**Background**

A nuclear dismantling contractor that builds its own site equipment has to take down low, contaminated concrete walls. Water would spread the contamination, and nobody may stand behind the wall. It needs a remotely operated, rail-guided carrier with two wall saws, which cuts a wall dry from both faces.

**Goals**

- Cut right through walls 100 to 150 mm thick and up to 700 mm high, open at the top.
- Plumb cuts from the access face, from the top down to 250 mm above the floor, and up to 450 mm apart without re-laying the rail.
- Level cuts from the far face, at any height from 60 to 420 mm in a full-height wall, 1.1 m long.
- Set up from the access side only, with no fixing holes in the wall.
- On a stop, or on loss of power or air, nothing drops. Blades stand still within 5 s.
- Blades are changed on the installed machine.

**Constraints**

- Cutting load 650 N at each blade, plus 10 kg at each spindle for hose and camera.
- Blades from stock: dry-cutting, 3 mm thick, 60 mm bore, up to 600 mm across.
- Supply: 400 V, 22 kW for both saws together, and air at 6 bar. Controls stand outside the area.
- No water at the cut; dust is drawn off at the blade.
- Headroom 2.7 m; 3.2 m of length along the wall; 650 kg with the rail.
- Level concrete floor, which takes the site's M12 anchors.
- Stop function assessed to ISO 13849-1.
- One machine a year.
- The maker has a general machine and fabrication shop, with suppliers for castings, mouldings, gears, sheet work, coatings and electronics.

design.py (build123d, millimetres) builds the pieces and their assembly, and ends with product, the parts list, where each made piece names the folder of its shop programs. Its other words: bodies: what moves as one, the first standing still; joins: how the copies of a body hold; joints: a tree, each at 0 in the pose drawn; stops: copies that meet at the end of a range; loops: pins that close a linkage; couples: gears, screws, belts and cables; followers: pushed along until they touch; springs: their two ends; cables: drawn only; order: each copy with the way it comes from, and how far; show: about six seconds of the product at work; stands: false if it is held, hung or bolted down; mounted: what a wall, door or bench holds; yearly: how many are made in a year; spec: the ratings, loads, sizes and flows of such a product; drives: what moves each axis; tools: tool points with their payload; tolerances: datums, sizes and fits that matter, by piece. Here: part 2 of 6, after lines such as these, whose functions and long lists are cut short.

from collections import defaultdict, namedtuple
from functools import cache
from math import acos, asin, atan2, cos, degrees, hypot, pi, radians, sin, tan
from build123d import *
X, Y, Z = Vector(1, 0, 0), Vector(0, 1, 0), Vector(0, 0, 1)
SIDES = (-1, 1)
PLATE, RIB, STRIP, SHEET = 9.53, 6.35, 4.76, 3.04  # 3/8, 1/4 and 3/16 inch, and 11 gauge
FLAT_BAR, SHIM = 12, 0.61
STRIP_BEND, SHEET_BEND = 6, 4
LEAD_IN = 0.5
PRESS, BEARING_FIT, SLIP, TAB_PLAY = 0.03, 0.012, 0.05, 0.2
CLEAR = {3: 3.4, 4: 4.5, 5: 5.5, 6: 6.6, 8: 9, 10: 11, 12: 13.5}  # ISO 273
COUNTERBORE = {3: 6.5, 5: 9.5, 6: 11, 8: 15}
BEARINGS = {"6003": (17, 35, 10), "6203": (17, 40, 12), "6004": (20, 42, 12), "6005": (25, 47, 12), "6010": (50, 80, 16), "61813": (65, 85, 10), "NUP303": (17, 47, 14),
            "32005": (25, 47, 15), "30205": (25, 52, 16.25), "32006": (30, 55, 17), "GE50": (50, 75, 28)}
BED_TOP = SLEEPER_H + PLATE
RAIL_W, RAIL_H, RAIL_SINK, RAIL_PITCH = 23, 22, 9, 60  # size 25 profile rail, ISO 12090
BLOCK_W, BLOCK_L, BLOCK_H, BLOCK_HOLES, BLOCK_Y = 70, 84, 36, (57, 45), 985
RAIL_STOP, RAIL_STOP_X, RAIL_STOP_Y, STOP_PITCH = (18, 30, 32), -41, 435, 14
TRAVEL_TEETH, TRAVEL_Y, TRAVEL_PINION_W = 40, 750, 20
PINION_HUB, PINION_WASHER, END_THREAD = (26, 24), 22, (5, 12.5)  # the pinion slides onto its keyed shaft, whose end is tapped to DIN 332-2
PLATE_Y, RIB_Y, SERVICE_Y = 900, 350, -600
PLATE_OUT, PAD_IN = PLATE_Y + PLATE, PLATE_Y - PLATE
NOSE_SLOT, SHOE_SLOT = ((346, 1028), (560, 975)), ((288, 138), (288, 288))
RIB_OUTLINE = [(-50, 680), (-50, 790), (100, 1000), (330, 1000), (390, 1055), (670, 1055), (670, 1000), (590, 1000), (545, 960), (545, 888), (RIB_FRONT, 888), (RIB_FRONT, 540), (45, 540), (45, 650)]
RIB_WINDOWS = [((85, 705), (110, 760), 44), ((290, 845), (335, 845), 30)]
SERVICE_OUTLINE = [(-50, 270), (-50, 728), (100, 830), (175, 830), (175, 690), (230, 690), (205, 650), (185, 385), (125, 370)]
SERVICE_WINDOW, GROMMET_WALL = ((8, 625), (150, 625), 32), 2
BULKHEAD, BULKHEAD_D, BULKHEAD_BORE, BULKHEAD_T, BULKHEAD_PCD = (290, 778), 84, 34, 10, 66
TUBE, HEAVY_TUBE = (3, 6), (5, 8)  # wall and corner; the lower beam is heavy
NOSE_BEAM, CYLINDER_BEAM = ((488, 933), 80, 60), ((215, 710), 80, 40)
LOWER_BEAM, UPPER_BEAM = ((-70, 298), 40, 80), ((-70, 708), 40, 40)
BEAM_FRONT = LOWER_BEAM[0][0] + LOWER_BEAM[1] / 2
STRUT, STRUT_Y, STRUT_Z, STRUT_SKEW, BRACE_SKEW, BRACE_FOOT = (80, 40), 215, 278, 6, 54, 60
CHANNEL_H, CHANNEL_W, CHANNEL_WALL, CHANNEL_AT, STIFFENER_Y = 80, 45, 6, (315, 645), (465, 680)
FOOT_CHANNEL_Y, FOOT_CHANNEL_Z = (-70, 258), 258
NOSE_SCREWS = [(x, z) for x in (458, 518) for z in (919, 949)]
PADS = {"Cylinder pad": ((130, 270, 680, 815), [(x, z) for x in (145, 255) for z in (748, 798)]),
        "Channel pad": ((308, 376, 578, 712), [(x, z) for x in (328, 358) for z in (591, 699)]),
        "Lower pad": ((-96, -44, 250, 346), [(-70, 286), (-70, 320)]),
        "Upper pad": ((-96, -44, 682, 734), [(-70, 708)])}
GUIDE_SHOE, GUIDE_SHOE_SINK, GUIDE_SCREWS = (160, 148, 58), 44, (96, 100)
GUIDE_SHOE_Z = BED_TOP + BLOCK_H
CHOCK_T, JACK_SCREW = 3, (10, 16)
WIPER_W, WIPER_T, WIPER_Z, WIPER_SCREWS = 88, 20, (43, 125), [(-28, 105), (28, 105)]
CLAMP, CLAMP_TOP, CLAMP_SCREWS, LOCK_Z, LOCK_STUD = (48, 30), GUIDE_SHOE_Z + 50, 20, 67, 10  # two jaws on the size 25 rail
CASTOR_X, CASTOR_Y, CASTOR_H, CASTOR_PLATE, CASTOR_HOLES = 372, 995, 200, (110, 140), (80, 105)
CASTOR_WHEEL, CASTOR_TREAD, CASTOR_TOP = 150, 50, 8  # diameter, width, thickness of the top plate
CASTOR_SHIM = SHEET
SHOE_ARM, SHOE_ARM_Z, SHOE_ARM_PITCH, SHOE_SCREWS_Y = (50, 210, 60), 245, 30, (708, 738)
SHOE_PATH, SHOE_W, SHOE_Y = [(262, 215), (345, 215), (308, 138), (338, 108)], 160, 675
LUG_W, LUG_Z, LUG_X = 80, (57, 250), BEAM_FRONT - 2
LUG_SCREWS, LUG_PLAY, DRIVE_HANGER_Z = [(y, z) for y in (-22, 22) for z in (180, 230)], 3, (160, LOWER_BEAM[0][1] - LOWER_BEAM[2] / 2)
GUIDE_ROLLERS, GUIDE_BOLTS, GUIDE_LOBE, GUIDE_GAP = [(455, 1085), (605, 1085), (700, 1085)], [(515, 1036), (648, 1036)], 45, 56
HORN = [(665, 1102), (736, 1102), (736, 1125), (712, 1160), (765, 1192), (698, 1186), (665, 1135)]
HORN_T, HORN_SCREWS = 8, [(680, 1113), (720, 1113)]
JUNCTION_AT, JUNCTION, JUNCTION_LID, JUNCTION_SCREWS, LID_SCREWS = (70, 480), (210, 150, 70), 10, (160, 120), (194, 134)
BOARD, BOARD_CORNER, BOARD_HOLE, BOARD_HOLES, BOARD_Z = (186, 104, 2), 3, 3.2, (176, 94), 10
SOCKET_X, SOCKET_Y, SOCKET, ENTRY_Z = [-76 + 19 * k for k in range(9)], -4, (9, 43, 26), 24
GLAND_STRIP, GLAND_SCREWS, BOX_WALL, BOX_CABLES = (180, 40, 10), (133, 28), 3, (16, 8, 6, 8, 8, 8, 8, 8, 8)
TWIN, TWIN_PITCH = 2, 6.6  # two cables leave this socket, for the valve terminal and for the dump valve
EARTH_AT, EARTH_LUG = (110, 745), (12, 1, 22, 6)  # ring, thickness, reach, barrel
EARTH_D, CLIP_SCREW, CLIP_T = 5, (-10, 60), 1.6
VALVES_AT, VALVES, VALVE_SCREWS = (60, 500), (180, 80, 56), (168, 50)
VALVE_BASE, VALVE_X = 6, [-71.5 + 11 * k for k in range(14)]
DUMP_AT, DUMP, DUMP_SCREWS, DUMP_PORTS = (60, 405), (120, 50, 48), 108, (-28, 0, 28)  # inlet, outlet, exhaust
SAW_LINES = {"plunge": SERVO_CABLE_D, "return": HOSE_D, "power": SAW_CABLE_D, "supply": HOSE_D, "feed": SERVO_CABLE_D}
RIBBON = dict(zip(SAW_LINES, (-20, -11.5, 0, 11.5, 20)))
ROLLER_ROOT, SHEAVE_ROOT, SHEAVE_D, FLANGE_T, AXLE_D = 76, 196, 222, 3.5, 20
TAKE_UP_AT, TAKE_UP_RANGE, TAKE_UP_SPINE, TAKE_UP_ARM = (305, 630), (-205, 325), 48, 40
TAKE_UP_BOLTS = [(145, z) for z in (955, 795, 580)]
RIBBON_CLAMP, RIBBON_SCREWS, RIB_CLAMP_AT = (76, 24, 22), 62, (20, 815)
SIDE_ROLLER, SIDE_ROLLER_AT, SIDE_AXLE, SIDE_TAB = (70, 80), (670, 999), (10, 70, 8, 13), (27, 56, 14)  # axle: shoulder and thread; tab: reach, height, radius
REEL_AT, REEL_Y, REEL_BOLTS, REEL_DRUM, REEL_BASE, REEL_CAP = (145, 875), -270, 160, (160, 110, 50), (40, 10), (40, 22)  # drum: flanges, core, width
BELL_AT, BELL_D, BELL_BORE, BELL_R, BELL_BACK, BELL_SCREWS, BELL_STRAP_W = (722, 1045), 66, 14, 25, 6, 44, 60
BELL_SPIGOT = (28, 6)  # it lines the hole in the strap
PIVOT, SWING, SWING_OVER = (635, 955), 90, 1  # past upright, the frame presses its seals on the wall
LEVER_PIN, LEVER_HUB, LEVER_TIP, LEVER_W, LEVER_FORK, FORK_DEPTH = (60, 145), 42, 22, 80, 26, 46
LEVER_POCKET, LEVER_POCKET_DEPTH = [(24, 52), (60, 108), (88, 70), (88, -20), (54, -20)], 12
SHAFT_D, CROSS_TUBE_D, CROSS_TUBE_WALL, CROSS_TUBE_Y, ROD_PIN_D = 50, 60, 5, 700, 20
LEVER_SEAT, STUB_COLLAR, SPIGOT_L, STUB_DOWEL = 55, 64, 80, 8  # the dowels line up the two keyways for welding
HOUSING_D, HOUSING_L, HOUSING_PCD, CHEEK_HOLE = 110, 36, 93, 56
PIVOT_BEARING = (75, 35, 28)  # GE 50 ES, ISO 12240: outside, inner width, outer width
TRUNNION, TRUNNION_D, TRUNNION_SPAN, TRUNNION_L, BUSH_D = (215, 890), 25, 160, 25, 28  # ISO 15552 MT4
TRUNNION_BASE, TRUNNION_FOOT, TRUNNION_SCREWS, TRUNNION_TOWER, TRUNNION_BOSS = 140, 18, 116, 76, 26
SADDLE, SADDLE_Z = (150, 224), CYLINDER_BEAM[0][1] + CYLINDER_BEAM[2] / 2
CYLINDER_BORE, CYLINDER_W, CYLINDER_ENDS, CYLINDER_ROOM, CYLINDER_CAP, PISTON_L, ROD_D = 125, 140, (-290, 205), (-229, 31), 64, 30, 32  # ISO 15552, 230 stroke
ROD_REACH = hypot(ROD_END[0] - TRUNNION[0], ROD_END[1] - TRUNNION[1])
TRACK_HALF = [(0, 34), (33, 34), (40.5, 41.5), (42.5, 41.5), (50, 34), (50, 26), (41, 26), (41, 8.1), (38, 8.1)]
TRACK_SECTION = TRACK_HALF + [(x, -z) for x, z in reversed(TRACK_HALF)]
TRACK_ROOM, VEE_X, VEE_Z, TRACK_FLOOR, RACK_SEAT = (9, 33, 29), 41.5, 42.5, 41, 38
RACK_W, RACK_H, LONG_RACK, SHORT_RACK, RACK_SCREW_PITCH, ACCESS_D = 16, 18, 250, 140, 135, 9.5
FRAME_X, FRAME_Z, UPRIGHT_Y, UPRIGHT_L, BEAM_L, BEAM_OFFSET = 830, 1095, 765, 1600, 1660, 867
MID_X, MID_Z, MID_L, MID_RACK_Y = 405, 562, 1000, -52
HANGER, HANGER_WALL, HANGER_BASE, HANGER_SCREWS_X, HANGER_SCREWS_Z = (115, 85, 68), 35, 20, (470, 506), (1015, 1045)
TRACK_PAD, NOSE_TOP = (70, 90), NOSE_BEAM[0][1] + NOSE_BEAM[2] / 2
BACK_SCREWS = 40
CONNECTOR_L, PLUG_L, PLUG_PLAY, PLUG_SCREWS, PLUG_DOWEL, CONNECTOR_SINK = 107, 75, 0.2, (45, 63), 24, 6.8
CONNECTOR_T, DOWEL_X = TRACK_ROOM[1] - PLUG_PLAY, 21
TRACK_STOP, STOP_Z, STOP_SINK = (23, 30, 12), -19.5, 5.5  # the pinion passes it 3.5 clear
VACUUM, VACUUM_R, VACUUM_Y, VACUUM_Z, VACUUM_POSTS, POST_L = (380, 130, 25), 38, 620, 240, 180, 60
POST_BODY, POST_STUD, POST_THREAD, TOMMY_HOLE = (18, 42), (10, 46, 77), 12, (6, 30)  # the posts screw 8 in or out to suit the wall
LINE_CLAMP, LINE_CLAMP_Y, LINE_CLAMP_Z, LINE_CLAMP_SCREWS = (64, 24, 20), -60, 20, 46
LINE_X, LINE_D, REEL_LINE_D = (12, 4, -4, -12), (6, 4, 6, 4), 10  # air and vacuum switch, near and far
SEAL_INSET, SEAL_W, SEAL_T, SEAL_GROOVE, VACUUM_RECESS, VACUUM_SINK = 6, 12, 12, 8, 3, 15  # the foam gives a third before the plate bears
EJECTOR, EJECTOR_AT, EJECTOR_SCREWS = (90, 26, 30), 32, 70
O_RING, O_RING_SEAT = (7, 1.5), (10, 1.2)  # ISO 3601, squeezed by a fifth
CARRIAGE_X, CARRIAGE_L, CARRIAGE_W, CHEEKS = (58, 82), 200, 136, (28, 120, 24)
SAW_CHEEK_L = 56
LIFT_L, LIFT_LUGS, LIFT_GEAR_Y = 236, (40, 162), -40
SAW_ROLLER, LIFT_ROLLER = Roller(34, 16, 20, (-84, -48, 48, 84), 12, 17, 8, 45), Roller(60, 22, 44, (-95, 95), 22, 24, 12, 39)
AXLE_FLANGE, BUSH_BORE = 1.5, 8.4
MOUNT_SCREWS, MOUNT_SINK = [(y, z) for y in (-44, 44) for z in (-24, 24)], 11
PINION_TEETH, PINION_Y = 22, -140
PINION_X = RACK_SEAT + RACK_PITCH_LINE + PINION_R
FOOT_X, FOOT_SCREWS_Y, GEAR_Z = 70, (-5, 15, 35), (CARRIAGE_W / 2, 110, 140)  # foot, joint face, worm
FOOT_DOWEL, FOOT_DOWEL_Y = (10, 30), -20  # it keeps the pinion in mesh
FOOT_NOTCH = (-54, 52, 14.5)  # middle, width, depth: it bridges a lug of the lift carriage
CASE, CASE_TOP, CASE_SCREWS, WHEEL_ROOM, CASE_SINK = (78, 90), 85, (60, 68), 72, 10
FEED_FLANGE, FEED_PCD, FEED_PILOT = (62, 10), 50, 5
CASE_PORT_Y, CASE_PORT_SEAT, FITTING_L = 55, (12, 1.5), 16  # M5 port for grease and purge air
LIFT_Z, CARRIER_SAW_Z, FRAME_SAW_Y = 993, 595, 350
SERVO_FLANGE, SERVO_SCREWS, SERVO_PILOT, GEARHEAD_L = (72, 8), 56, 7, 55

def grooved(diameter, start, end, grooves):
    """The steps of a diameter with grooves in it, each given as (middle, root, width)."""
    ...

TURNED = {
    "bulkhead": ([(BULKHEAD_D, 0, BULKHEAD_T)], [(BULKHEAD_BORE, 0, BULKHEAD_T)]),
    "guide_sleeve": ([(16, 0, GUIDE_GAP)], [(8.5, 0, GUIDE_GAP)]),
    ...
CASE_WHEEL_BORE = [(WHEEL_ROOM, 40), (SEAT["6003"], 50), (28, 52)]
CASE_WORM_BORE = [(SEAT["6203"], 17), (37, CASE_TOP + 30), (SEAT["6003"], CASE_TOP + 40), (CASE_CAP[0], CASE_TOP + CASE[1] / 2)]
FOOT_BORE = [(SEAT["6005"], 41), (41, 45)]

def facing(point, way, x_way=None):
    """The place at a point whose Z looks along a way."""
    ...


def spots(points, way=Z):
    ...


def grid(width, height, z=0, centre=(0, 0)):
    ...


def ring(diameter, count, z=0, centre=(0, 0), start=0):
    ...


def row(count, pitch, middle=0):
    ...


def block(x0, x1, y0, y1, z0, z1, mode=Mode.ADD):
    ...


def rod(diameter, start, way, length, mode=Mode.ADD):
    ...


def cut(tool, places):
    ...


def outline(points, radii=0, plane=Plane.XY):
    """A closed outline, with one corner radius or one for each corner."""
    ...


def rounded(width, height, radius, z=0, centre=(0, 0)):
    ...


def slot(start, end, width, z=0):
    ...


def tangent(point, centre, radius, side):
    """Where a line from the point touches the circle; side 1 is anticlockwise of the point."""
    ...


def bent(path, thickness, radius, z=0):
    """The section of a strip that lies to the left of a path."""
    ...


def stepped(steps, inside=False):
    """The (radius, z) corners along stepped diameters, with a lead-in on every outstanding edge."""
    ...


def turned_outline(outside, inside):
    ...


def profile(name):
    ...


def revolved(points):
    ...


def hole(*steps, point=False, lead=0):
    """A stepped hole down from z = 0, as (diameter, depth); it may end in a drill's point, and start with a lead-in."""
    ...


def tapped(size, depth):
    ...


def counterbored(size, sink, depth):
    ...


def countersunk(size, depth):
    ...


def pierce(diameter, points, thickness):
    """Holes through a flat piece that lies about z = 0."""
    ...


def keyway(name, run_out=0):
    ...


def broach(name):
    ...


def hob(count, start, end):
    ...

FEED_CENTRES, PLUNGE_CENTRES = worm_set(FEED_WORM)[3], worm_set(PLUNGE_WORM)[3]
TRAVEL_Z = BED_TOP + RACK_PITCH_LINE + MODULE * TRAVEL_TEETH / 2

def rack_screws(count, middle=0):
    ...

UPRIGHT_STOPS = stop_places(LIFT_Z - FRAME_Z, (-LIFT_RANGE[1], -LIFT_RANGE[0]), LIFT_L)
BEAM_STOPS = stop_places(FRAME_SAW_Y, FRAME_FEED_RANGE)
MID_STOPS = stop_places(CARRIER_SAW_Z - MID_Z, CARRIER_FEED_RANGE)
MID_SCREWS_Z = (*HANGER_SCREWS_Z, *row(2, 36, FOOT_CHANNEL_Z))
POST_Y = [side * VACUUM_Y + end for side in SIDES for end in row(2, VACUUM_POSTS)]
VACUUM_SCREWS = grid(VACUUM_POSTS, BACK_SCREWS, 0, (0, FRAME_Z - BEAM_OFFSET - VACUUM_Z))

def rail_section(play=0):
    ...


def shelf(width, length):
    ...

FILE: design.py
def make_guide_chock():
    """Foam plugs keep the resin out of the holes, and release wax off the shoe."""
    with BuildPart() as part:
        extrude(rounded(*GUIDE_SHOE[:2], 6), CHOCK_T / 2, both=True)
        pierce(COUNTERBORE[8], grid(*GUIDE_SCREWS) + grid(*BLOCK_HOLES) + [(0, 0)], CHOCK_T)
    return part.part


def make_castor_base():
    with BuildPart() as part:
        extrude(shelf(CASTOR_PLATE[0], CASTOR_Y - PLATE_OUT + CASTOR_PLATE[1] / 2), FLAT_BAR / 2, both=True)
        pierce(10, grid(*CASTOR_HOLES, 0, (0, CASTOR_Y - PLATE_OUT)), FLAT_BAR)
    return part.part


def make_castor_shim():
    """Its gauge is chosen on site, so that the castor stands level with the rail."""
    with BuildPart() as part:
        extrude(rounded(*CASTOR_PLATE, 8), CASTOR_SHIM / 2, both=True)
        pierce(CLEAR[10], grid(*CASTOR_HOLES), CASTOR_SHIM)
    return part.part


def make_guide_shoe():
    width, length, height = GUIDE_SHOE
    with BuildPart() as part:
        extrude(rounded(width, length, 6), height)
        cut(counterbored(8, GUIDE_SHOE_SINK, height), spots(grid(*BLOCK_HOLES, height)))
        cut(tapped(8, 18), spots(grid(*GUIDE_SCREWS, height)))
        cut(tapped(6, 12), spots([(x, length / 2, z - GUIDE_SHOE_Z) for x, z in WIPER_SCREWS], Y))
    return part.part


def make_wiper_block():
    """It sweeps the rail and meets the far stop."""
    (low, high), half, notch, top = WIPER_Z, WIPER_W / 2, RAIL_W / 2 + 1, BED_TOP + RAIL_H + 4
    points = [(-half, low), (-notch, low), (-notch, top), (notch, top), (notch, low), (half, low), (half, high), (-half, high)]
    with BuildPart() as part:
        extrude(outline(points, [2, 1, 5, 5, 1, 2, 10, 10]), WIPER_T / 2, both=True)
        pierce(CLEAR[6], WIPER_SCREWS, WIPER_T)
    return part.part


def make_clamp_bracket():
    with BuildPart() as part:
        block(-WIPER_W / 2, WIPER_W / 2, GUIDE_SHOE_Z, CLAMP_TOP, -CLAMP[1] / 2, CLAMP[1] / 2)
        pierce(CLEAR[6], WIPER_SCREWS, CLAMP[1])
        cut(hole((CLEAR[6], CLAMP_TOP - GUIDE_SHOE_Z)), spots([(x, CLAMP_TOP, 0) for x in row(2, CLAMP_SCREWS)], Y))
    return part.part


CLAMP_HOLES = [(x, 0, BLOCK_H) for x in row(2, CLAMP_SCREWS)]


def make_rail_clamp():
    with BuildPart() as part:
        extrude(rounded(*CLAMP, 2, 5.5), BLOCK_H - 5.5)
        extrude(rail_section(0.1), CLAMP[1], both=True, mode=Mode.SUBTRACT)
        cut(hole((6, 11)), spots(CLAMP_HOLES))
        cut(hole((8, LOCK_STUD)), spots([(CLAMP[0] / 2, 0, LOCK_Z - BED_TOP)], X))
    return part.part


def make_lock_lever():
    with BuildPart() as part:
        rod(8, (0, 0, 0), -Z, LOCK_STUD)
        rod(12, (0, 0, 0), Z, 26)
        rod(18, (0, 0, 26), Z, 24)
        extrude(outline([(0, 36), (62, 50), (62, 58), (0, 48)], [0, 3, 3, 0], Plane.XZ), 5, both=True)
    return part.part


def make_castor_fork():
    """It has no swivel, as the rail steers the carrier."""
    axle, top, inner = CASTOR_WHEEL / 2, CASTOR_H - CASTOR_TOP, CASTOR_TREAD / 2 + 2
    cheek = [(-38, top), (-16, axle - 14), (16, axle - 14), (38, top)]
    with BuildPart() as part:
        extrude(rounded(*CASTOR_PLATE, 8, top), CASTOR_TOP)
        for side in SIDES:
            extrude(outline(cheek, [0, 9, 9, 0], Plane.YZ.offset(side * inner)), 3, dir=side * X)
            rod(18, (side * (inner + 3), 0, axle), side * X, 3)
        rod(12, (-inner - 3, 0, axle), X, 2 * inner + 6)
        cut(hole((CLEAR[10], CASTOR_TOP)), spots(grid(*CASTOR_HOLES, CASTOR_H)))
    return part.part


def make_castor_wheel():
    tyre, half = CASTOR_WHEEL / 2, CASTOR_TREAD / 2
    side = [(6.05, half + 1.9), (14, half + 1.9), (16, 8), (tyre - 22, 8), (tyre - 20, half), (tyre, half)]
    with BuildPart() as part:
        revolve(outline([(r, -z) for r, z in side] + side[::-1], [0] * 5 + [7, 7] + [0] * 5, Plane.XZ), Axis.Z)
    return part.part


def make_shoe_arm():
    width, length, height = SHOE_ARM
    with BuildPart() as part:
        block(-width / 2, width / 2, -length, 0, -height / 2, height / 2)
        cut(tapped(10, 23), spots([(0, 0, z) for z in row(2, SHOE_ARM_PITCH)], Y))
        cut(hole((CLEAR[6], height)), spots([(0, y - PLATE_Y, height / 2) for y in SHOE_SCREWS_Y]))
    return part.part


def make_wall_shoe():
    with BuildPart() as part:
        extrude(bent(SHOE_PATH[::-1], STRIP, STRIP_BEND), SHOE_W / 2, both=True)
        cut(hole((CLEAR[6], STRIP)), spots([(SHOE_SLOT[0][0], SHOE_PATH[0][1], side * (y - SHOE_Y)) for y in SHOE_SCREWS_Y for side in SIDES], Y))
    return part.part


def make_rib():
    with BuildPart() as part:
        extrude(outline(RIB_OUTLINE, [0] + [10] * (len(RIB_OUTLINE) - 1)), RIB / 2, both=True)
        (x, z), width, height = NOSE_BEAM
        extrude(rounded(width + 2 * TAB_PLAY, height + 2 * TAB_PLAY, TUBE[1], centre=(x - TAB_PLAY, z - TAB_PLAY)), RIB, both=True, mode=Mode.SUBTRACT)
        for window in RIB_WINDOWS:
            extrude(slot(*window), RIB, both=True, mode=Mode.SUBTRACT)
        pierce(BULKHEAD_BORE + 4, [BULKHEAD], RIB)
        pierce(5, ring(BULKHEAD_PCD, 6, 0, BULKHEAD), RIB)
        pierce(CLEAR[8], GUIDE_BOLTS + TAKE_UP_BOLTS, RIB)
        pierce(5, [(x, RIB_CLAMP_AT[1]) for x in row(2, RIBBON_SCREWS, RIB_CLAMP_AT[0])], RIB)
    return part.part


def make_service_rib():
    with BuildPart() as part:
        extrude(outline(SERVICE_OUTLINE, [0, 0, 10, 10, 0, 0, 10, 10, 10]), RIB / 2, both=True)
        extrude(slot(*SERVICE_WINDOW), RIB, both=True, mode=Mode.SUBTRACT)
        pierce(5, grid(*JUNCTION_SCREWS, 0, JUNCTION_AT) + grid(*VALVE_SCREWS, 0, VALVES_AT) + [(x, DUMP_AT[1]) for x in row(2, DUMP_SCREWS, DUMP_AT[0])], RIB)
        pierce(6, [EARTH_AT], RIB)
        pierce(5, [(EARTH_AT[0] + CLIP_SCREW[0], EARTH_AT[1] + CLIP_SCREW[1])], RIB)
    return part.part


def make_bulkhead():
    with BuildPart() as part:
        revolve(profile("bulkhead"), Axis.Z)
        cut(hole((CLEAR[5], BULKHEAD_T)), spots(ring(BULKHEAD_PCD, 6, BULKHEAD_T)))
    return part.part


def box_tube(width, height, length, gauge=TUBE):
    wall, corner = gauge
    with BuildPart() as part:
        with BuildSketch():
            RectangleRounded(width, height, corner)
            RectangleRounded(width - 2 * wall, height - 2 * wall, corner - wall, mode=Mode.SUBTRACT)
        extrude(amount=length / 2, both=True)
    return part.part


BAY_L, BAY_Y = PAD_IN - RIB_Y - RIB / 2, (PAD_IN + RIB_Y + RIB / 2) / 2


def make_nose_beam():
    return box_tube(*NOSE_BEAM[1:], 2 * PAD_IN)


def make_lower_beam():
    return box_tube(*LOWER_BEAM[1:], 2 * PAD_IN, HEAVY_TUBE)


def make_upper_beam():
    return box_tube(*UPPER_BEAM[1:], 2 * PAD_IN)


def make_cylinder_beam():
    return box_tube(*CYLINDER_BEAM[1:], BAY_L)


# Each runs from its front end back to the lower beam: the place of that end, its length, and the mitres of its two ends
STRUT_AT = Pos(MID_X, STRUT_Y, STRUT_Z) * Rot(0, 0, -STRUT_SKEW) * facing((0, 0, 0), -X, -Y)
BRACE_AT = STRUT_AT * Pos(-STRUT[0] / 2, 0, BRACE_FOOT) * Rot(0, STRUT_SKEW - BRACE_SKEW, 0)
STRUT_CUT = (MID_X - BEAM_FRONT) / cos(radians(STRUT_SKEW)), (-STRUT_SKEW, -STRUT_SKEW)
BRACE_CUT = (BRACE_AT.position.X - BEAM_FRONT) / cos(radians(BRACE_SKEW)), (90 + STRUT_SKEW - BRACE_SKEW, -BRACE_SKEW)


def mitred_tube(length, mitres):
    with BuildPart() as part:
        with Locations((0, 0, length / 2)):
            add(box_tube(*STRUT, 2 * length))
        for z, mitre, keep in zip((0, length), mitres, (Keep.TOP, Keep.BOTTOM)):
            split(bisect_by=Plane((0, 0, z), z_dir=Z.rotate(Axis.Y, -mitre)), keep=keep)
    return part.part


def make_strut():
    return mitred_tube(*STRUT_CUT)


def make_brace():
    return mitred_tube(*BRACE_CUT)


def channel_section():
    """Its back lies on the Y axis, and it opens toward +X."""
    half, inner = CHANNEL_H / 2, CHANNEL_H / 2 - CHANNEL_WALL
    side = [(0, half), (CHANNEL_W, half), (CHANNEL_W, inner), (CHANNEL_WALL, inner)]
    return outline(side + [(x, -y) for x, y in reversed(side)])


def make_front_channel():
    with BuildPart() as part:
        extrude(channel_section(), BAY_L / 2, both=True)
    return part.part


def make_foot_channel():
    with BuildPart() as part:
        extrude(Plane.XY.offset(-FOOT_CHANNEL_Y[1]) * channel_section(), FOOT_CHANNEL_Y[1] - FOOT_CHANNEL_Y[0], dir=Z)
        cut(hole((CLEAR[6], CHANNEL_WALL)), spots([(CHANNEL_WALL, z - FOOT_CHANNEL_Z, y) for z in MID_SCREWS_Z[2:] for y in row(2, BACK_SCREWS)], X))
    return part.part


def make_stiffener():
    with BuildPart() as part:
        half = CHANNEL_H / 2 - CHANNEL_WALL - TAB_PLAY
        extrude(outline([(CHANNEL_WALL, -half), (CHANNEL_W, -half), (CHANNEL_W, half), (CHANNEL_WALL, half)], 2), RIB / 2, both=True)
    return part.part


def pad(name):
    (x0, x1, z0, z1), screws = PADS[name]
    with BuildPart() as part:
        extrude(rounded(x1 - x0, z1 - z0, 5, centre=((x0 + x1) / 2, (z0 + z1) / 2)), PLATE / 2, both=True)
        pierce(8, screws, PLATE)
    return part.part


def make_cylinder_pad():
    return pad("Cylinder pad")


def make_channel_pad():
    return pad("Channel pad")


def make_lower_pad():
    return pad("Lower pad")


def make_upper_pad():
    return pad("Upper pad")


def nose_cheek(side):
    """The housing's screws are sunk in the face that the end plate covers."""
    (x, z), width, height = NOSE_BEAM
    low, high = (x - width / 2 - 8, z - height / 2 - 7), (x - width / 2 - 8, z + height / 2 + 8)
    radius = HOUSING_D / 2 + 3
    with BuildPart() as part:
        with BuildSketch():
            add(outline([high, low, tangent(low, PIVOT, radius, 1), tangent(high, PIVOT, radius, -1)], [5, 5, 0, 0]))
            with Locations(PIVOT):
                Circle(radius)
                Circle(CHEEK_HOLE / 2, mode=Mode.SUBTRACT)
        extrude(amount=PLATE / 2, both=True)
        pierce(8, NOSE_SCREWS, PLATE)
        cut(countersunk(8, PLATE), spots(ring(HOUSING_PCD, 4, -side * PLATE / 2, PIVOT, 45), -side * Z))
    return part.part


def make_near_cheek():
    return nose_cheek(-1)


def make_far_cheek():
    return nose_cheek(1)


TRUNNION_Y = TRUNNION_SPAN / 2 + 1 + TRUNNION_L / 2


def make_saddle():
    with BuildPart() as part:
        Box(*SADDLE, FLAT_BAR)
        pierce(10, grid(TRUNNION_SCREWS, 2 * TRUNNION_Y), FLAT_BAR)
    return part.part


def make_track_pad():
    with BuildPart() as part:
        Box(*TRACK_PAD, FLAT_BAR)
        pierce(8, [(x - NOSE_BEAM[0][0], y) for x in HANGER_SCREWS_X for y in row(2, BACK_SCREWS)], FLAT_BAR)
    return part.part


def make_track_hanger():
    length, height, width = HANGER
    with BuildPart() as part:
        extrude(outline([(0, 0), (length, 0), (length, HANGER_BASE), (HANGER_WALL, HANGER_BASE), (HANGER_WALL, height), (0, height)], [0, 0, 3, 9, 3, 0]), width / 2, both=True)
        cut(hole((CLEAR[8], HANGER_BASE)), spots([(x - MID_X, HANGER_BASE, y) for x in HANGER_SCREWS_X for y in row(2, BACK_SCREWS)], Y))
        cut(hole((CLEAR[6], HANGER_WALL)), spots([(HANGER_WALL, z - NOSE_TOP - FLAT_BAR, y) for z in HANGER_SCREWS_Z for y in row(2, BACK_SCREWS)], X))
    return part.part


def make_drive_hanger():
    low, high = DRIVE_HANGER_Z
    with BuildPart() as part:
        extrude(outline([(-LUG_W / 2, low), (LUG_W / 2, low), (LUG_W / 2, high), (-LUG_W / 2, high)], [3, 3, 0, 0]), PLATE / 2, both=True)
        pierce(8, LUG_SCREWS, PLATE)
    return part.part


def make_drive_lug():
    """It hangs in slots, by which the pinion's backlash is set once the carrier stands on its rail."""
    with BuildPart() as part:
        extrude(rounded(LUG_W, LUG_Z[1] - LUG_Z[0], 3, centre=(0, sum(LUG_Z) / 2 - TRAVEL_Z)), PLATE / 2, both=True)
        for y, z in LUG_SCREWS:
            extrude(slot(*[(y, z - TRAVEL_Z + side * LUG_PLAY) for side in SIDES], CLEAR[8]), PLATE, both=True, mode=Mode.SUBTRACT)
        pierce(BEARINGS["30205"][1] + 0.4, [(0, 0)], PLATE)
        pierce(5, grid(SERVO_SCREWS, SERVO_SCREWS), PLATE)
    return part.part


def make_travel_pinion():
    with BuildPart() as part:
        revolve(profile("travel_pinion"), Axis.Z)
        hob(TRAVEL_TEETH, 0, TRAVEL_PINION_W)
        broach("travel_pinion")
    return part.part


def make_pinion_washer():
    """The end screw draws it on the pinion, and that against the shaft's collar."""
    with BuildPart() as part:
        Cylinder(PINION_WASHER / 2, SHEET)
        pierce(CLEAR[END_THREAD[0]], [(0, 0)], SHEET)
    return part.part


def make_guide_plate():
    (first, top), (last, _) = GUIDE_ROLLERS[0], GUIDE_ROLLERS[-1]
    with BuildPart() as part:
        with BuildSketch():
            with Locations(*GUIDE_ROLLERS):
                Circle(GUIDE_LOBE)
            add(outline([(first, top), (first, top - 40), (first + 40, top - 64), (last - 35, top - 64), (last, top - 40), (last, top)], [0, 0, 12, 12, 0, 0]))
        extrude(amount=STRIP / 2, both=True)
        pierce(CLEAR[8], GUIDE_ROLLERS + GUIDE_BOLTS, STRIP)
        pierce(4, HORN_SCREWS, STRIP)
    return part.part


def make_guide_sleeve():
    with BuildPart() as part:
        revolve(profile("guide_sleeve"), Axis.Z)
    return part.part


def make_guide_roller():
    with BuildPart() as part:
        revolve(profile("guide_roller"), Axis.Z)
    return part.part


def make_cable_horn():
    with BuildPart() as part:
        extrude(outline(HORN, [4, 4, 12, 14, 2, 22, 25]), HORN_T / 2, both=True)
        pierce(CLEAR[4], HORN_SCREWS, HORN_T)
    return part.part


def make_take_up_weight():
    """A solid sheave: it lies in the bottom of the bight, and draws the slack back with 23 N."""
    with BuildPart() as part:
        revolve(profile("take_up_weight"), Axis.Z)
    return part.part


def make_take_up_axle():
    with BuildPart() as part:
        revolve(profile("take_up_axle"), Axis.Z)
    return part.part


def make_take_up_plate():
    """The ends of its slot are the sheave's stops."""
    (x, z), (down, up) = TAKE_UP_AT, TAKE_UP_RANGE
    with BuildPart() as part:
        with BuildSketch():
            add(slot((x, z + down - 6), (x, z + up + 6), TAKE_UP_SPINE))
            for bolt in TAKE_UP_BOLTS:
                add(slot(bolt, (x - 6, bolt[1]), TAKE_UP_ARM))
            add(slot((x, z + down + TAB_PLAY), (x, z + up - TAB_PLAY), AXLE_D + 0.5), mode=Mode.SUBTRACT)
        extrude(amount=STRIP / 2, both=True)
        pierce(CLEAR[8], TAKE_UP_BOLTS, STRIP)
    return part.part


def make_side_tab():
    """The roller's axle is at its origin, and the edge that is welded on lies toward -X."""
    reach, height, radius = SIDE_TAB
    with BuildPart() as part:
        extrude(outline([(-reach, -radius), (radius, -radius), (radius, radius), (10 - reach, height), (-reach, height)], [3, radius - 2, radius - 2, 3, 0]), PLATE / 2, both=True)
        pierce(SIDE_AXLE[2], [(0, 0)], PLATE)
    return part.part


def make_side_roller():
    """Its conical nose gathers the lines in as the frame swings down."""
    with BuildPart() as part:
        revolve(profile("side_roller"), Axis.Z)
    return part.part


def make_side_axle():
    diameter, length, size, stud = SIDE_AXLE
    with BuildPart() as part:
        rod(size, (0, 0, 0), -Z, stud)
        rod(diameter, (0, 0, 0), Z, length)
        rod(16, (0, 0, length), Z, 7)
        extrude(hexagon(5, length + 3), 4, mode=Mode.SUBTRACT)
    return part.part


def make_ribbon_clamp():
    length, width, height = RIBBON_CLAMP
    with BuildPart() as part:
        extrude(rounded(length, width, 4), height)
        for line, x in RIBBON.items():
            rod(SAW_LINES[line], (x, -width / 2, height / 2), Y, width, Mode.SUBTRACT)
        cut(hole((CLEAR[5], height)), spots([(x, 0, height) for x in row(2, RIBBON_SCREWS)]))
    return part.part


RIB_FACE = RIB_Y - RIB / 2
REEL_RISE = RIB_FACE + REEL_Y
BELL_STRAP = [(GUIDE_BOLTS[0][0] - 15, -RIB_FACE), (BELL_AT[0], -RIB_FACE), (BELL_AT[0], REEL_Y + BELL_D / 2)]


def make_reel_base():
    """Foot, spring case and spindle, with the rotary union and the slip rings in a cap on its end."""
    (width, thickness), half = REEL_BASE, REEL_DRUM[2] / 2 + 1
    with BuildPart() as part:
        extrude(slot((0, -REEL_BOLTS / 2), (0, REEL_BOLTS / 2), width), thickness)
        rod(REEL_DRUM[1], (0, 0, 0), Z, REEL_RISE - half)
        rod(20, (0, 0, 0), Z, REEL_RISE + half)
        rod(REEL_CAP[0], (0, 0, REEL_RISE + half), Z, REEL_CAP[1])
        cut(hole((8, thickness)), spots([(0, y, thickness) for y in row(2, REEL_BOLTS)]))
    return part.part


def make_reel_drum():
    diameter, core, width = REEL_DRUM
    half = width / 2 + 0.9
    return revolved(turned_outline(grooved(diameter, -half, half, [(0, core, width - 4)]), [(20.06, -half, half)]))


def make_bell_strap():
    (x, z), middle = BELL_AT, GUIDE_BOLTS[0][1]
    with BuildPart() as part:
        extrude(bent(BELL_STRAP, STRIP, STRIP_BEND), BELL_STRAP_W / 2, both=True)
        cut(hole((CLEAR[8], STRIP)), spots([(bolt, -RIB_FACE, 0) for bolt, _ in GUIDE_BOLTS], -Y))
        cut(hole((BELL_SPIGOT[0], STRIP)), spots([(x, REEL_Y, z - middle)], X))
        cut(hole((CLEAR[5], STRIP)), spots([(x, y, z - middle) for y in row(2, BELL_SCREWS, REEL_Y)], X))
    return part.part


def make_bell_mouth():
    """One arc runs from its back through its throat to its rim, so that the line can leave in any direction."""
    length, centre = BELL_BACK + BELL_R, BELL_BORE / 2 + BELL_R
    entry = (centre - (BELL_R ** 2 - (BELL_BACK + BELL_SPIGOT[1]) ** 2) ** 0.5, -BELL_SPIGOT[1])
    with BuildPart() as part:
        with BuildSketch(Plane.XZ):
            with BuildLine():
                Polyline(entry, *stepped(TURNED["bell_mouth"][0]), (centre, length))
                ThreePointArc((centre, length), (BELL_BORE / 2, BELL_BACK), entry)
            make_face()
        revolve(axis=Axis.Z)
        cut(tapped(5, 14), spots([(x, 0, 0) for x in row(2, BELL_SCREWS)], -Z))
    return part.part


GLAND_HOLES = [(x, JUNCTION[1] / 2, ENTRY_Z + z) for x, z, _ in grid(*GLAND_SCREWS)]


def make_junction_box():
    width, height, depth = JUNCTION
    with BuildPart() as part:
        extrude(rounded(width, height, 8), depth)
        extrude(rounded(width - 2 * BOX_WALL, height - 2 * BOX_WALL, 5, BOX_WALL), depth, mode=Mode.SUBTRACT)
        for corner in grid(*LID_SCREWS):
            rod(13, corner, Z, depth)
        for corner in grid(*BOARD_HOLES):
            rod(7, corner, Z, BOARD_Z)
        cut(hole((4, 12)), spots(grid(*LID_SCREWS, depth)))
        cut(hole((3, 8)), spots(grid(*BOARD_HOLES, BOARD_Z)))
        cut(hole((CLEAR[5], BOX_WALL)), spots(grid(*JUNCTION_SCREWS, BOX_WALL)))
        for x, diameter in zip(SOCKET_X, BOX_CABLES):
            cut(hole((max(14, diameter + 2), BOX_WALL)), spots([(x, height / 2, ENTRY_Z)], Y))
        cut(hole((CLEAR[4], BOX_WALL)), spots(GLAND_HOLES, Y))
    return part.part


def make_junction_lid():
    with BuildPart() as part:
        extrude(rounded(*JUNCTION[:2], 8), JUNCTION_LID)
        extrude(rounded(JUNCTION[0] - 34, JUNCTION[1] - 6, 5), JUNCTION_LID - 3, mode=Mode.SUBTRACT)
        cut(hole((CLEAR[4], JUNCTION_LID)), spots(grid(*LID_SCREWS, JUNCTION_LID)))
    return part.part


def make_distribution_board():
    with BuildPart() as part:
        extrude(rounded(*BOARD[:2], BOARD_CORNER), BOARD[2])
        cut(hole((BOARD_HOLE, BOARD[2])), spots(grid(*BOARD_HOLES, BOARD[2])))
    return part.part


def make_bus_plug():
    with BuildPart() as part:
        Box(*SOCKET, align=(Align.CENTER, Align.CENTER, Align.MIN))
        chamfer(part.edges().group_by(Axis.Z)[-1].filter_by(Axis.Y)[0], 2)
    return part.part


def make_cable_glands():
    """A strip with a clamping insert for each cable; it stands on the box's upper wall."""
    with BuildPart() as part:
        extrude(rounded(*GLAND_STRIP[:2], 4), GLAND_STRIP[2])
        for x, diameter in zip(SOCKET_X, BOX_CABLES):
            rod(max(16, diameter + 5), (x, 0, 0), Z, GLAND_STRIP[2] + 6)
            cut(hole((diameter, GLAND_STRIP[2] + 6)), spots([(x, y, GLAND_STRIP[2] + 6) for y in row(1 + (x == SOCKET_X[TWIN]), TWIN_PITCH)]))
        cut(hole((CLEAR[4], GLAND_STRIP[2])), spots(grid(*GLAND_SCREWS, GLAND_STRIP[2])))
    return part.part


def make_window_grommet():
    start, end, width = SERVICE_WINDOW
    with BuildPart() as part:
        extrude(slot(start, end, width), RIB / 2, both=True)
        for z in (RIB / 2, -RIB / 2 - GROMMET_WALL):
            extrude(slot(start, end, width + 2 * GROMMET_WALL, z), GROMMET_WALL)
        extrude(slot(start, end, width - 2 * GROMMET_WALL), RIB, both=True, mode=Mode.SUBTRACT)
    return part.part


def make_earth_lug():
    diameter, thickness, reach, barrel = EARTH_LUG
    with BuildPart() as part:
        extrude(slot((0, 0), (0, diameter / 2), diameter), thickness)
        rod(barrel, (0, reach, barrel / 2 + 0.1), -Y, 13)
        cut(hole((6.4, thickness)), spots([(0, 0, thickness)]))
    return part.part


def make_earth_clip():
    (x, y), axis = CLIP_SCREW, EARTH_LUG[3] / 2
    with BuildPart() as part:
        block(x - 6, 0, y - 6, y + 6, 0, CLIP_T)
        extrude(outline([(-4, 0), (4, 0), (4, axis + 4), (-4, axis + 4)], [0, 2, 3.5, 3.5], Plane.XZ.offset(-y)), 6, both=True)
        rod(EARTH_D, (0, y - 6, axis), Y, 12, Mode.SUBTRACT)
        cut(hole((CLEAR[5], CLIP_T)), spots([(x, y, CLIP_T)]))
    return part.part


def make_valve_terminal():
    width, height, depth = VALVES
    with BuildPart() as part:
        extrude(rounded(width, height, 4), VALVE_BASE)
        block(VALVE_X[0] - 6, VALVE_X[-1] + 6, -height / 2, height / 2, VALVE_BASE, 30)
        for x in VALVE_X:
            block(x - 5, x + 5, 4 - height / 2, height / 2 - 12, 30, depth)
        cut(hole((CLEAR[5], VALVE_BASE)), spots(grid(*VALVE_SCREWS, VALVE_BASE)))
    return part.part


def make_dump_valve():
    """Two spring-return valves, in series for the supply and side by side for the exhaust, with a solenoid each."""
    width, height, depth = DUMP
    with BuildPart() as part:
        extrude(rounded(width, height, 4), VALVE_BASE)
        extrude(rounded(width - 26, height, 3, VALVE_BASE), 26)
        for x in row(2, 44):
            extrude(rounded(32, height - 12, 4, VALVE_BASE + 26, (x, 0)), depth - VALVE_BASE - 26)
        cut(hole((CLEAR[5], VALVE_BASE)), spots([(x, 0, VALVE_BASE) for x in row(2, DUMP_SCREWS)]))
    return part.part

# ======== Swing
def make_cross_tube():
    with BuildPart() as part:
        Cylinder(CROSS_TUBE_D / 2, 2 * CROSS_TUBE_Y)
        Cylinder(CROSS_TUBE_D / 2 - CROSS_TUBE_WALL, 2 * CROSS_TUBE_Y, mode=Mode.SUBTRACT)
        cut(hole((STUB_DOWEL, CROSS_TUBE_D)), spots([(CROSS_TUBE_D / 2, 0, z) for z in row(2, 2 * CROSS_TUBE_Y - SPIGOT_L)], X))
    return part.part


def make_pivot_stub():
    with BuildPart() as part:
        revolve(profile("pivot_stub"), Axis.Z)
        keyway("pivot_stub")
        cut(hole((STUB_DOWEL, SHAFT_D)), spots([(SHAFT_D / 2, 0, -SPIGOT_L / 2)], X))
    return part.part


def make_pivot_sleeve():
    """It is faced to length at assembly, and so takes up the tolerance of the two weldments."""
    with BuildPart() as part:
        revolve(profile("pivot_sleeve"), Axis.Z)
    return part.part


def make_pivot_housing():
    with BuildPart() as part:
        revolve(profile("pivot_housing"), Axis.Z)
        cut(tapped(8, 18), spots(ring(HOUSING_PCD, 4, start=45), -Z))
    return part.part


def make_pivot_ball():
    with BuildPart() as part:
        Sphere(33)
        Cylinder(40, PIVOT_BEARING[1], mode=Mode.INTERSECT)
        Cylinder(SHAFT_D / 2, PIVOT_BEARING[1], mode=Mode.SUBTRACT)
    return part.part


def make_pivot_race():
    with BuildPart() as part:
        Cylinder(PIVOT_BEARING[0] / 2, PIVOT_BEARING[2])
        chamfer(part.edges().filter_by(GeomType.CIRCLE), LEAD_IN)
        Sphere(33.05, mode=Mode.SUBTRACT)
    return part.part


def make_swing_lever():
    face, middle = FRAME_X - CARRIAGE_X[1] - PIVOT[0], LIFT_Z - PIVOT[1]
    low, high, half = (face, middle - 96), (face, middle + 60), LEVER_W / 2
    back = atan2(LEVER_PIN[1], LEVER_PIN[0]) + acos((LEVER_HUB - LEVER_TIP) / hypot(*LEVER_PIN))
    with BuildPart() as part:
        with BuildSketch():
            Circle(LEVER_HUB)
            with Locations(LEVER_PIN):
                Circle(LEVER_TIP)
            add(outline([low, high, tangent(high, LEVER_PIN, LEVER_TIP, 1), (LEVER_PIN[0] + LEVER_TIP * cos(back), LEVER_PIN[1] + LEVER_TIP * sin(back)),
                         (LEVER_HUB * cos(back), LEVER_HUB * sin(back)), tangent(low, (0, 0), LEVER_HUB, -1)]))
        extrude(amount=half, both=True)
        for side in SIDES:
            extrude(outline(LEVER_POCKET, 9, Plane.XY.offset(side * half)), LEVER_POCKET_DEPTH, dir=-side * Z, mode=Mode.SUBTRACT)
        block(-LEVER_HUB, face, LEVER_PIN[1] - FORK_DEPTH, LEVER_PIN[1] + LEVER_TIP, -LEVER_FORK / 2, LEVER_FORK / 2, Mode.SUBTRACT)
        cut(hole((LEVER_SEAT, LEVER_W), lead=LEAD_IN), spots([(0, 0, half)]))
        cut(hole((ROD_PIN_D - PRESS, LEVER_W), lead=LEAD_IN), spots([(*LEVER_PIN, half)]))
        cut(tapped(8, 14), spots([(face, middle + y, z) for y, z in MOUNT_SCREWS], X))
        broach("swing_lever")
    return part.part


TRUNNION_H = TRUNNION[1] - SADDLE_Z - FLAT_BAR


def make_trunnion_block():
    foot = (TRUNNION_TOWER / 2, TRUNNION_FOOT - TRUNNION_H)
    side = [(TRUNNION_BASE / 2, -TRUNNION_H), (TRUNNION_BASE / 2, foot[1]), foot, tangent(foot, (0, 0), TRUNNION_BOSS, 1)]
    with BuildPart() as part:
        with BuildSketch():
            add(outline(side + [(-x, y) for x, y in reversed(side)], [0, 3, 9, 0, 0, 9, 3, 0]))
            Circle(TRUNNION_BOSS)
        extrude(amount=TRUNNION_L / 2, both=True)
        cut(hole((BUSH_D - PRESS, TRUNNION_L), lead=LEAD_IN), spots([(0, 0, TRUNNION_L / 2)]))
        cut(hole((CLEAR[10], TRUNNION_FOOT)), spots([(x, foot[1], 0) for x in row(2, TRUNNION_SCREWS)], Y))
    return part.part


def make_trunnion_bush():
    with BuildPart() as part:
        Cylinder(BUSH_D / 2, TRUNNION_L)
        Cylinder(TRUNNION_D / 2 + SLIP, TRUNNION_L, mode=Mode.SUBTRACT)
    return part.part


def make_cylinder_barrel():
    (back, front), (floor, ceiling) = CYLINDER_ENDS, CYLINDER_ROOM
    with BuildPart() as part:
        rod(CYLINDER_BORE + 6, (0, 0, floor), Z, ceiling - floor)
        for start, end in ((back, floor), (ceiling, ceiling + CYLINDER_CAP)):
            extrude(rounded(CYLINDER_W, CYLINDER_W, 10, start), end - start)
        extrude(rounded(CYLINDER_W - 6, CYLINDER_W - 6, 16, ceiling + CYLINDER_CAP), front - ceiling - CYLINDER_CAP)
        extrude(rounded(CYLINDER_W + 10, TRUNNION_SPAN, 12), 19, both=True)
        for corner in grid(110, 110, floor):
            rod(12, corner, Z, ceiling - floor)
        rod(TRUNNION_D, (0, -TRUNNION_SPAN / 2 - TRUNNION_L, 0), Y, TRUNNION_SPAN + 2 * TRUNNION_L)
        cut(hole((ROD_D + 0.08, front - ceiling), (CYLINDER_BORE, front - floor)), spots([(0, 0, front)]))
    return part.part


def make_cylinder_rod():
    piston = CYLINDER_ROOM[1] - 5 - PISTON_L
    with BuildPart() as part:
        rod(CYLINDER_BORE - 0.08, (0, 0, piston), Z, PISTON_L)
        rod(ROD_D, (0, 0, piston), Z, ROD_REACH - 77 - piston)
        with BuildSketch(Plane.XY.offset(ROD_REACH - 87)):
            RegularPolygon(15, 6, major_radius=False)
        extrude(amount=14)
        rod(LEVER_FORK - 2, (0, 0, ROD_REACH - 73), Z, 58)
        rod(50, (0, 0.5 - LEVER_FORK / 2, ROD_REACH), Y, LEVER_FORK - 1)
        rod(ROD_PIN_D + 0.06, (0, -LEVER_FORK, ROD_REACH), Y, 2 * LEVER_FORK, Mode.SUBTRACT)
    return part.part


# ======== Tracks and frame
def track(length, rack_holes, stops, back_holes):
    """The maker's saw track. The holes in its back let a key reach the rack's screws."""
    back, front, half = TRACK_ROOM
    with BuildPart() as part:
        extrude(outline(TRACK_SECTION, plane=Plane.XZ), length / 2, both=True)
        block(back, front, -length / 2, length / 2, -half, half, Mode.SUBTRACT)
        cut(hole((ACCESS_D, back + 1), (CLEAR[5], RACK_SEAT)), spots([(0, y, 0) for y in rack_holes], -X))
        cut(hole((5, TRACK_FLOOR - front)), spots([(TRACK_FLOOR, y, STOP_Z) for stop in stops for y in row(2, STOP_PITCH, stop)], X))
        if back_holes:
            cut(hole((6, back)), spots([(0, y, z) for y in back_holes for z in row(2, BACK_SCREWS)], -X))
    return part.part


def make_upright():
    end, side = UPRIGHT_L / 2, TRACK_HALF[0][1]
    with BuildPart() as part:
        add(track(UPRIGHT_L, rack_screws(LONG_RACK), UPRIGHT_STOPS, []))
        cut(countersunk(6, TRACK_ROOM[0]), spots([(0, way * (end - y), 0) for way in SIDES for y in PLUG_SCREWS], -X))
        cut(hole((8, 2 * side)), spots([(DOWEL_X, way * (end - PLUG_DOWEL), side) for way in SIDES]))
    return part.part


def make_cross_beam():
    with BuildPart() as part:
        add(track(BEAM_L, rack_screws(LONG_RACK), BEAM_STOPS, [y for side in SIDES for y in row(2, BACK_SCREWS, side * UPRIGHT_Y)]))
        cut(hole((POST_STUD[0], TRACK_ROOM[0])), spots([(0, y, z) for y in POST_Y for z in row(2, BACK_SCREWS)], -X))
        cut(hole((6, TRACK_ROOM[0])), spots([(0, y, LINE_CLAMP_Z) for y in row(2, LINE_CLAMP_SCREWS, LINE_CLAMP_Y)], -X))
    return part.part


def make_carrier_track():
    return track(MID_L, rack_screws(SHORT_RACK, MID_RACK_Y), MID_STOPS, [z - MID_Z for z in MID_SCREWS_Z])


CONNECTOR_SCREWS = [(y, z) for y in row(2, BACK_SCREWS, BEAM_OFFSET - UPRIGHT_L / 2) for z in row(2, BACK_SCREWS)]


def make_corner_connector():
    half, plug = TRACK_HALF[0][1], TRACK_ROOM[2] - PLUG_PLAY
    side = [(CONNECTOR_L, half), (0, half), (0, plug), (2 - PLUG_L, plug), (-PLUG_L, plug - 2)]
    with BuildPart() as part:
        extrude(outline(side + [(y, -z) for y, z in reversed(side)], [5] + [0] * 8 + [5], Plane.YZ), CONNECTOR_T, dir=X)
        block(0, TRACK_ROOM[0], -PLUG_L, 0, -half, half, Mode.SUBTRACT)
        cut(hole((11, CONNECTOR_T)), spots([(CONNECTOR_T, -5.5, way * plug) for way in SIDES], X))
        cut(counterbored(6, CONNECTOR_SINK, CONNECTOR_T), spots([(CONNECTOR_T, y, z) for y, z in CONNECTOR_SCREWS], X))
        cut(tapped(6, 13), spots([(TRACK_ROOM[0], -y, 0) for y in PLUG_SCREWS], -X))
        cut(hole((8, 2 * plug)), spots([(DOWEL_X, -PLUG_DOWEL, plug)]))
    return part.part


def make_track_stop():
    with BuildPart() as part:
        Box(*TRACK_STOP, align=(Align.MIN, Align.CENTER, Align.CENTER))
        cut(counterbored(5, STOP_SINK, TRACK_STOP[0]), spots([(TRACK_STOP[0], y, 0) for y in row(2, STOP_PITCH)], X))
    return part.part


def vacuum_outline(inset, z):
    return rounded(VACUUM[0] - 2 * inset, VACUUM[1] - 2 * inset, VACUUM_R - inset, z)


def make_vacuum_seal():
    with BuildPart() as part:
        extrude(vacuum_outline(SEAL_INSET, 0), SEAL_T)
        extrude(vacuum_outline(SEAL_INSET + SEAL_W, 0), SEAL_T, mode=Mode.SUBTRACT)
    return part.part


def make_vacuum_plate():
    thickness = VACUUM[2]
    with BuildPart() as part:
        extrude(vacuum_outline(0, 0), thickness)
        cut(make_vacuum_seal(), [Pos(0, 0, thickness - SEAL_GROOVE)])
        extrude(vacuum_outline(SEAL_INSET + SEAL_W + 5, thickness - VACUUM_RECESS), VACUUM_RECESS, mode=Mode.SUBTRACT)
        cut(hole((13, VACUUM_SINK), (CLEAR[6], thickness)), spots([(x, y, thickness) for x, y, _ in VACUUM_SCREWS]))
        cut(hole(O_RING_SEAT, (5.5, thickness)), spots([(0, EJECTOR_AT, 0)], -Z))
        cut(tapped(4, 11.5), spots([(x, EJECTOR_AT, 0) for x in row(2, EJECTOR_SCREWS)], -Z))
    return part.part


def make_vacuum_post():
    with BuildPart() as part:
        revolve(profile("vacuum_post"), Axis.Z)
        cut(tapped(6, POST_THREAD), spots([(0, 0, 0)], -Z))
        cut(hole((TOMMY_HOLE[0], POST_BODY[0])), spots([(POST_BODY[0] / 2, 0, TOMMY_HOLE[1])], X))
    return part.part


def make_line_clamp():
    length, width, height = LINE_CLAMP
    with BuildPart() as part:
        extrude(rounded(length, width, 4), height)
        for x, diameter in zip(LINE_X, LINE_D):
            rod(diameter, (x, -width / 2, height / 2), Y, width, Mode.SUBTRACT)
        cut(hole((CLEAR[6], height)), spots([(x, 0, height) for x in row(2, LINE_CLAMP_SCREWS)]))
    return part.part


def make_bonded_seal():
    return revolved([(3.3, 0), (5.5, 0), (5.5, 1), (3.3, 1)])


def make_o_ring(bore, cord):
    with BuildPart() as part:
        Torus((bore + cord) / 2, cord / 2)
    return part.part


def make_ejector():
    length, width, height = EJECTOR
    with BuildPart() as part:
        extrude(rounded(length, width, 3), height)
        rod(20, (-14, 0, height), Z, 18)
        for y in row(2, 11):
            block(2, 26, y - 5, y + 5, height, height + 14)
        cut(hole((CLEAR[4], height)), spots([(x, 0, height) for x in row(2, EJECTOR_SCREWS)]))
        cut(hole((5.5, 10)), spots([(0, 0, 0)], -Z))
    return part.part


# ======== Carriage and feed gear
def roller_places(roller, x=VEE_X):
    return [(x, y, side * (VEE_Z + roller.root / 2 + SLIP)) for y in roller.places for side in SIDES]


def carriage(plate, roller, length, gear_y):
    (under, top), (low, _, width), half = CARRIAGE_X, CHEEKS, CARRIAGE_W / 2
    with BuildPart() as part:
        extrude(Plane.YZ.offset(under) * plate, top - under, dir=X)
        for side in SIDES:
            cheek = [(-length / 2, side * half), (length / 2, side * half), (length / 2, side * (half - width)), (-length / 2, side * (half - width))]
            extrude(outline(cheek, [0, 0, 5, 5], Plane.YZ.offset(low)), under - low, dir=X)
        cut(hole((roller.thread, top - under)), spots(roller_places(roller, top), X))
        cut(counterbored(8, MOUNT_SINK, top - under), spots([(under, y, z) for y, z in MOUNT_SCREWS], -X))
        cut(tapped(8, 20), spots([(FOOT_X, gear_y + y, half) for y in FOOT_SCREWS_Y]))
        cut(hole((FOOT_DOWEL[0], FOOT_DOWEL[1] / 2 + 2), point=True), spots([(FOOT_X, gear_y + FOOT_DOWEL_Y, half)]))
    return part.part


def make_carriage():
    return carriage(rounded(CARRIAGE_L, CARRIAGE_W, 10), SAW_ROLLER, SAW_CHEEK_L, 0)


def make_lift_carriage():
    waist, end, half, lug = LIFT_L / 2 - LIFT_LUGS[0], LIFT_L / 2, CARRIAGE_W / 2, LIFT_LUGS[1] / 2
    side = [(-end, lug), (-waist, lug), (-waist, half), (waist, half), (waist, lug), (end, lug)]
    plate = outline(side + [(y, -z) for y, z in reversed(side)], [12, 3, 9, 9, 3, 12] * 2)
    return carriage(plate, LIFT_ROLLER, CHEEKS[1], LIFT_GEAR_Y)


STUD_SEAT, BUSH_END = CARRIAGE_X[0] - VEE_X, -SAW_ROLLER.width / 2 - 0.1 - AXLE_FLANGE


def roller_axle(roller):
    half = roller.width / 2 + 0.1
    with BuildPart() as part:
        rod(roller.axle + 3, (0, 0, -half), -Z, AXLE_FLANGE)
        rod(roller.axle, (0, 0, -half), Z, 2 * half)
        extrude(hexagon(roller.flats, half), STUD_SEAT - half)
    return part.part


def make_lift_stud():
    with BuildPart() as part:
        add(roller_axle(LIFT_ROLLER))
        rod(LIFT_ROLLER.thread, (0, 0, STUD_SEAT), Z, LIFT_ROLLER.length)
    return part.part


def make_roller_bush():
    with BuildPart() as part:
        add(roller_axle(SAW_ROLLER))
        cut(hole((BUSH_BORE, STUD_SEAT - BUSH_END)), spots([(0, 0, STUD_SEAT)]))
    return part.part


def make_vee_roller(roller):
    bore, rim, root, half = roller.axle / 2 + 0.03, roller.d / 2, roller.root / 2, roller.width / 2
    return revolved([(bore, -half), (rim, -half), (rim, root - rim), (root, 0), (rim, rim - root), (rim, half), (bore, half)])


def make_gear_foot():
    (low, high, _), (width, length) = GEAR_Z, CASE
    tail, left, right = FOOT_SCREWS_Y[-1] - PINION_Y + 12, CARRIAGE_X[0] - PINION_X, CARRIAGE_X[1] - PINION_X
    notch, span, depth = FOOT_NOTCH[0] - PINION_Y, *FOOT_NOTCH[1:]
    points = [(-width / 2, -length / 2), (width / 2, -length / 2), (width / 2, length / 2), (right, length / 2 + 45), (right, tail), (left, tail), (left, length / 2), (-width / 2, length / 2)]
    with BuildPart() as part:
        extrude(outline(points, [3, 3, 6, 20, 5, 5, 9, 3], Plane.XY.offset(low)), high - low, dir=Z)
        rod(WHEEL_ROOM - SLIP, (0, 0, high), Z, 3)
        block(-width / 2, width / 2, notch - span / 2, notch + span / 2, low, low + depth, Mode.SUBTRACT)
        cut(hole(*FOOT_BORE, lead=LEAD_IN), spots([(0, 0, high + 3)]))
        cut(counterbored(5, CASE_SINK, high - low), spots(grid(*CASE_SCREWS, low), -Z))
        cut(hole((CLEAR[8], high - low)), spots([(FOOT_X - PINION_X, y - PINION_Y, high) for y in FOOT_SCREWS_Y]))
        cut(hole((FOOT_DOWEL[0], high - low)), spots([(FOOT_X - PINION_X, FOOT_DOWEL_Y - PINION_Y, high)]))
    return part.part


CASE_PORT = (GEAR_Z[1] - GEAR_Z[2] - FEED_CENTRES, CASE_PORT_Y, GEAR_Z[2])


def make_gear_case():
    (_, low, axis), (width, length) = GEAR_Z, CASE
    mouth = facing((-FEED_CENTRES, CASE_TOP, axis), Y, X)
    with BuildPart() as part:
        block(-FEED_CENTRES, width / 2, -length / 2, length / 2, low, 2 * axis - low)
        rod(2 * (axis - low), (-FEED_CENTRES, -length / 2, axis), Y, length / 2 + CASE_TOP)
        cut(hole(*CASE_WHEEL_BORE, lead=LEAD_IN), spots([(0, 0, low)], -Z))
        cut(hole(*CASE_WORM_BORE, lead=LEAD_IN), [mouth])
        cut(tapped(5, 9.5), spots(grid(*CASE_SCREWS, low), -Z))
        cut(tapped(4, 11.5), [mouth * Pos(point) for point in ring(FEED_PCD, 4)])
        cut(hole(CASE_PORT_SEAT, (5, axis - low)), spots([CASE_PORT], -X))
    return part.part


def make_pinion_shaft():
    with BuildPart() as part:
        revolve(profile("pinion_shaft"), Axis.Z)
        hob(PINION_TEETH, *TURNED["pinion_shaft"][0][0][1:])
        keyway("pinion_shaft")
    return part.part


def make_shaft_spacer():
    with BuildPart() as part:
        revolve(profile("shaft_spacer"), Axis.Z)
    return part.part
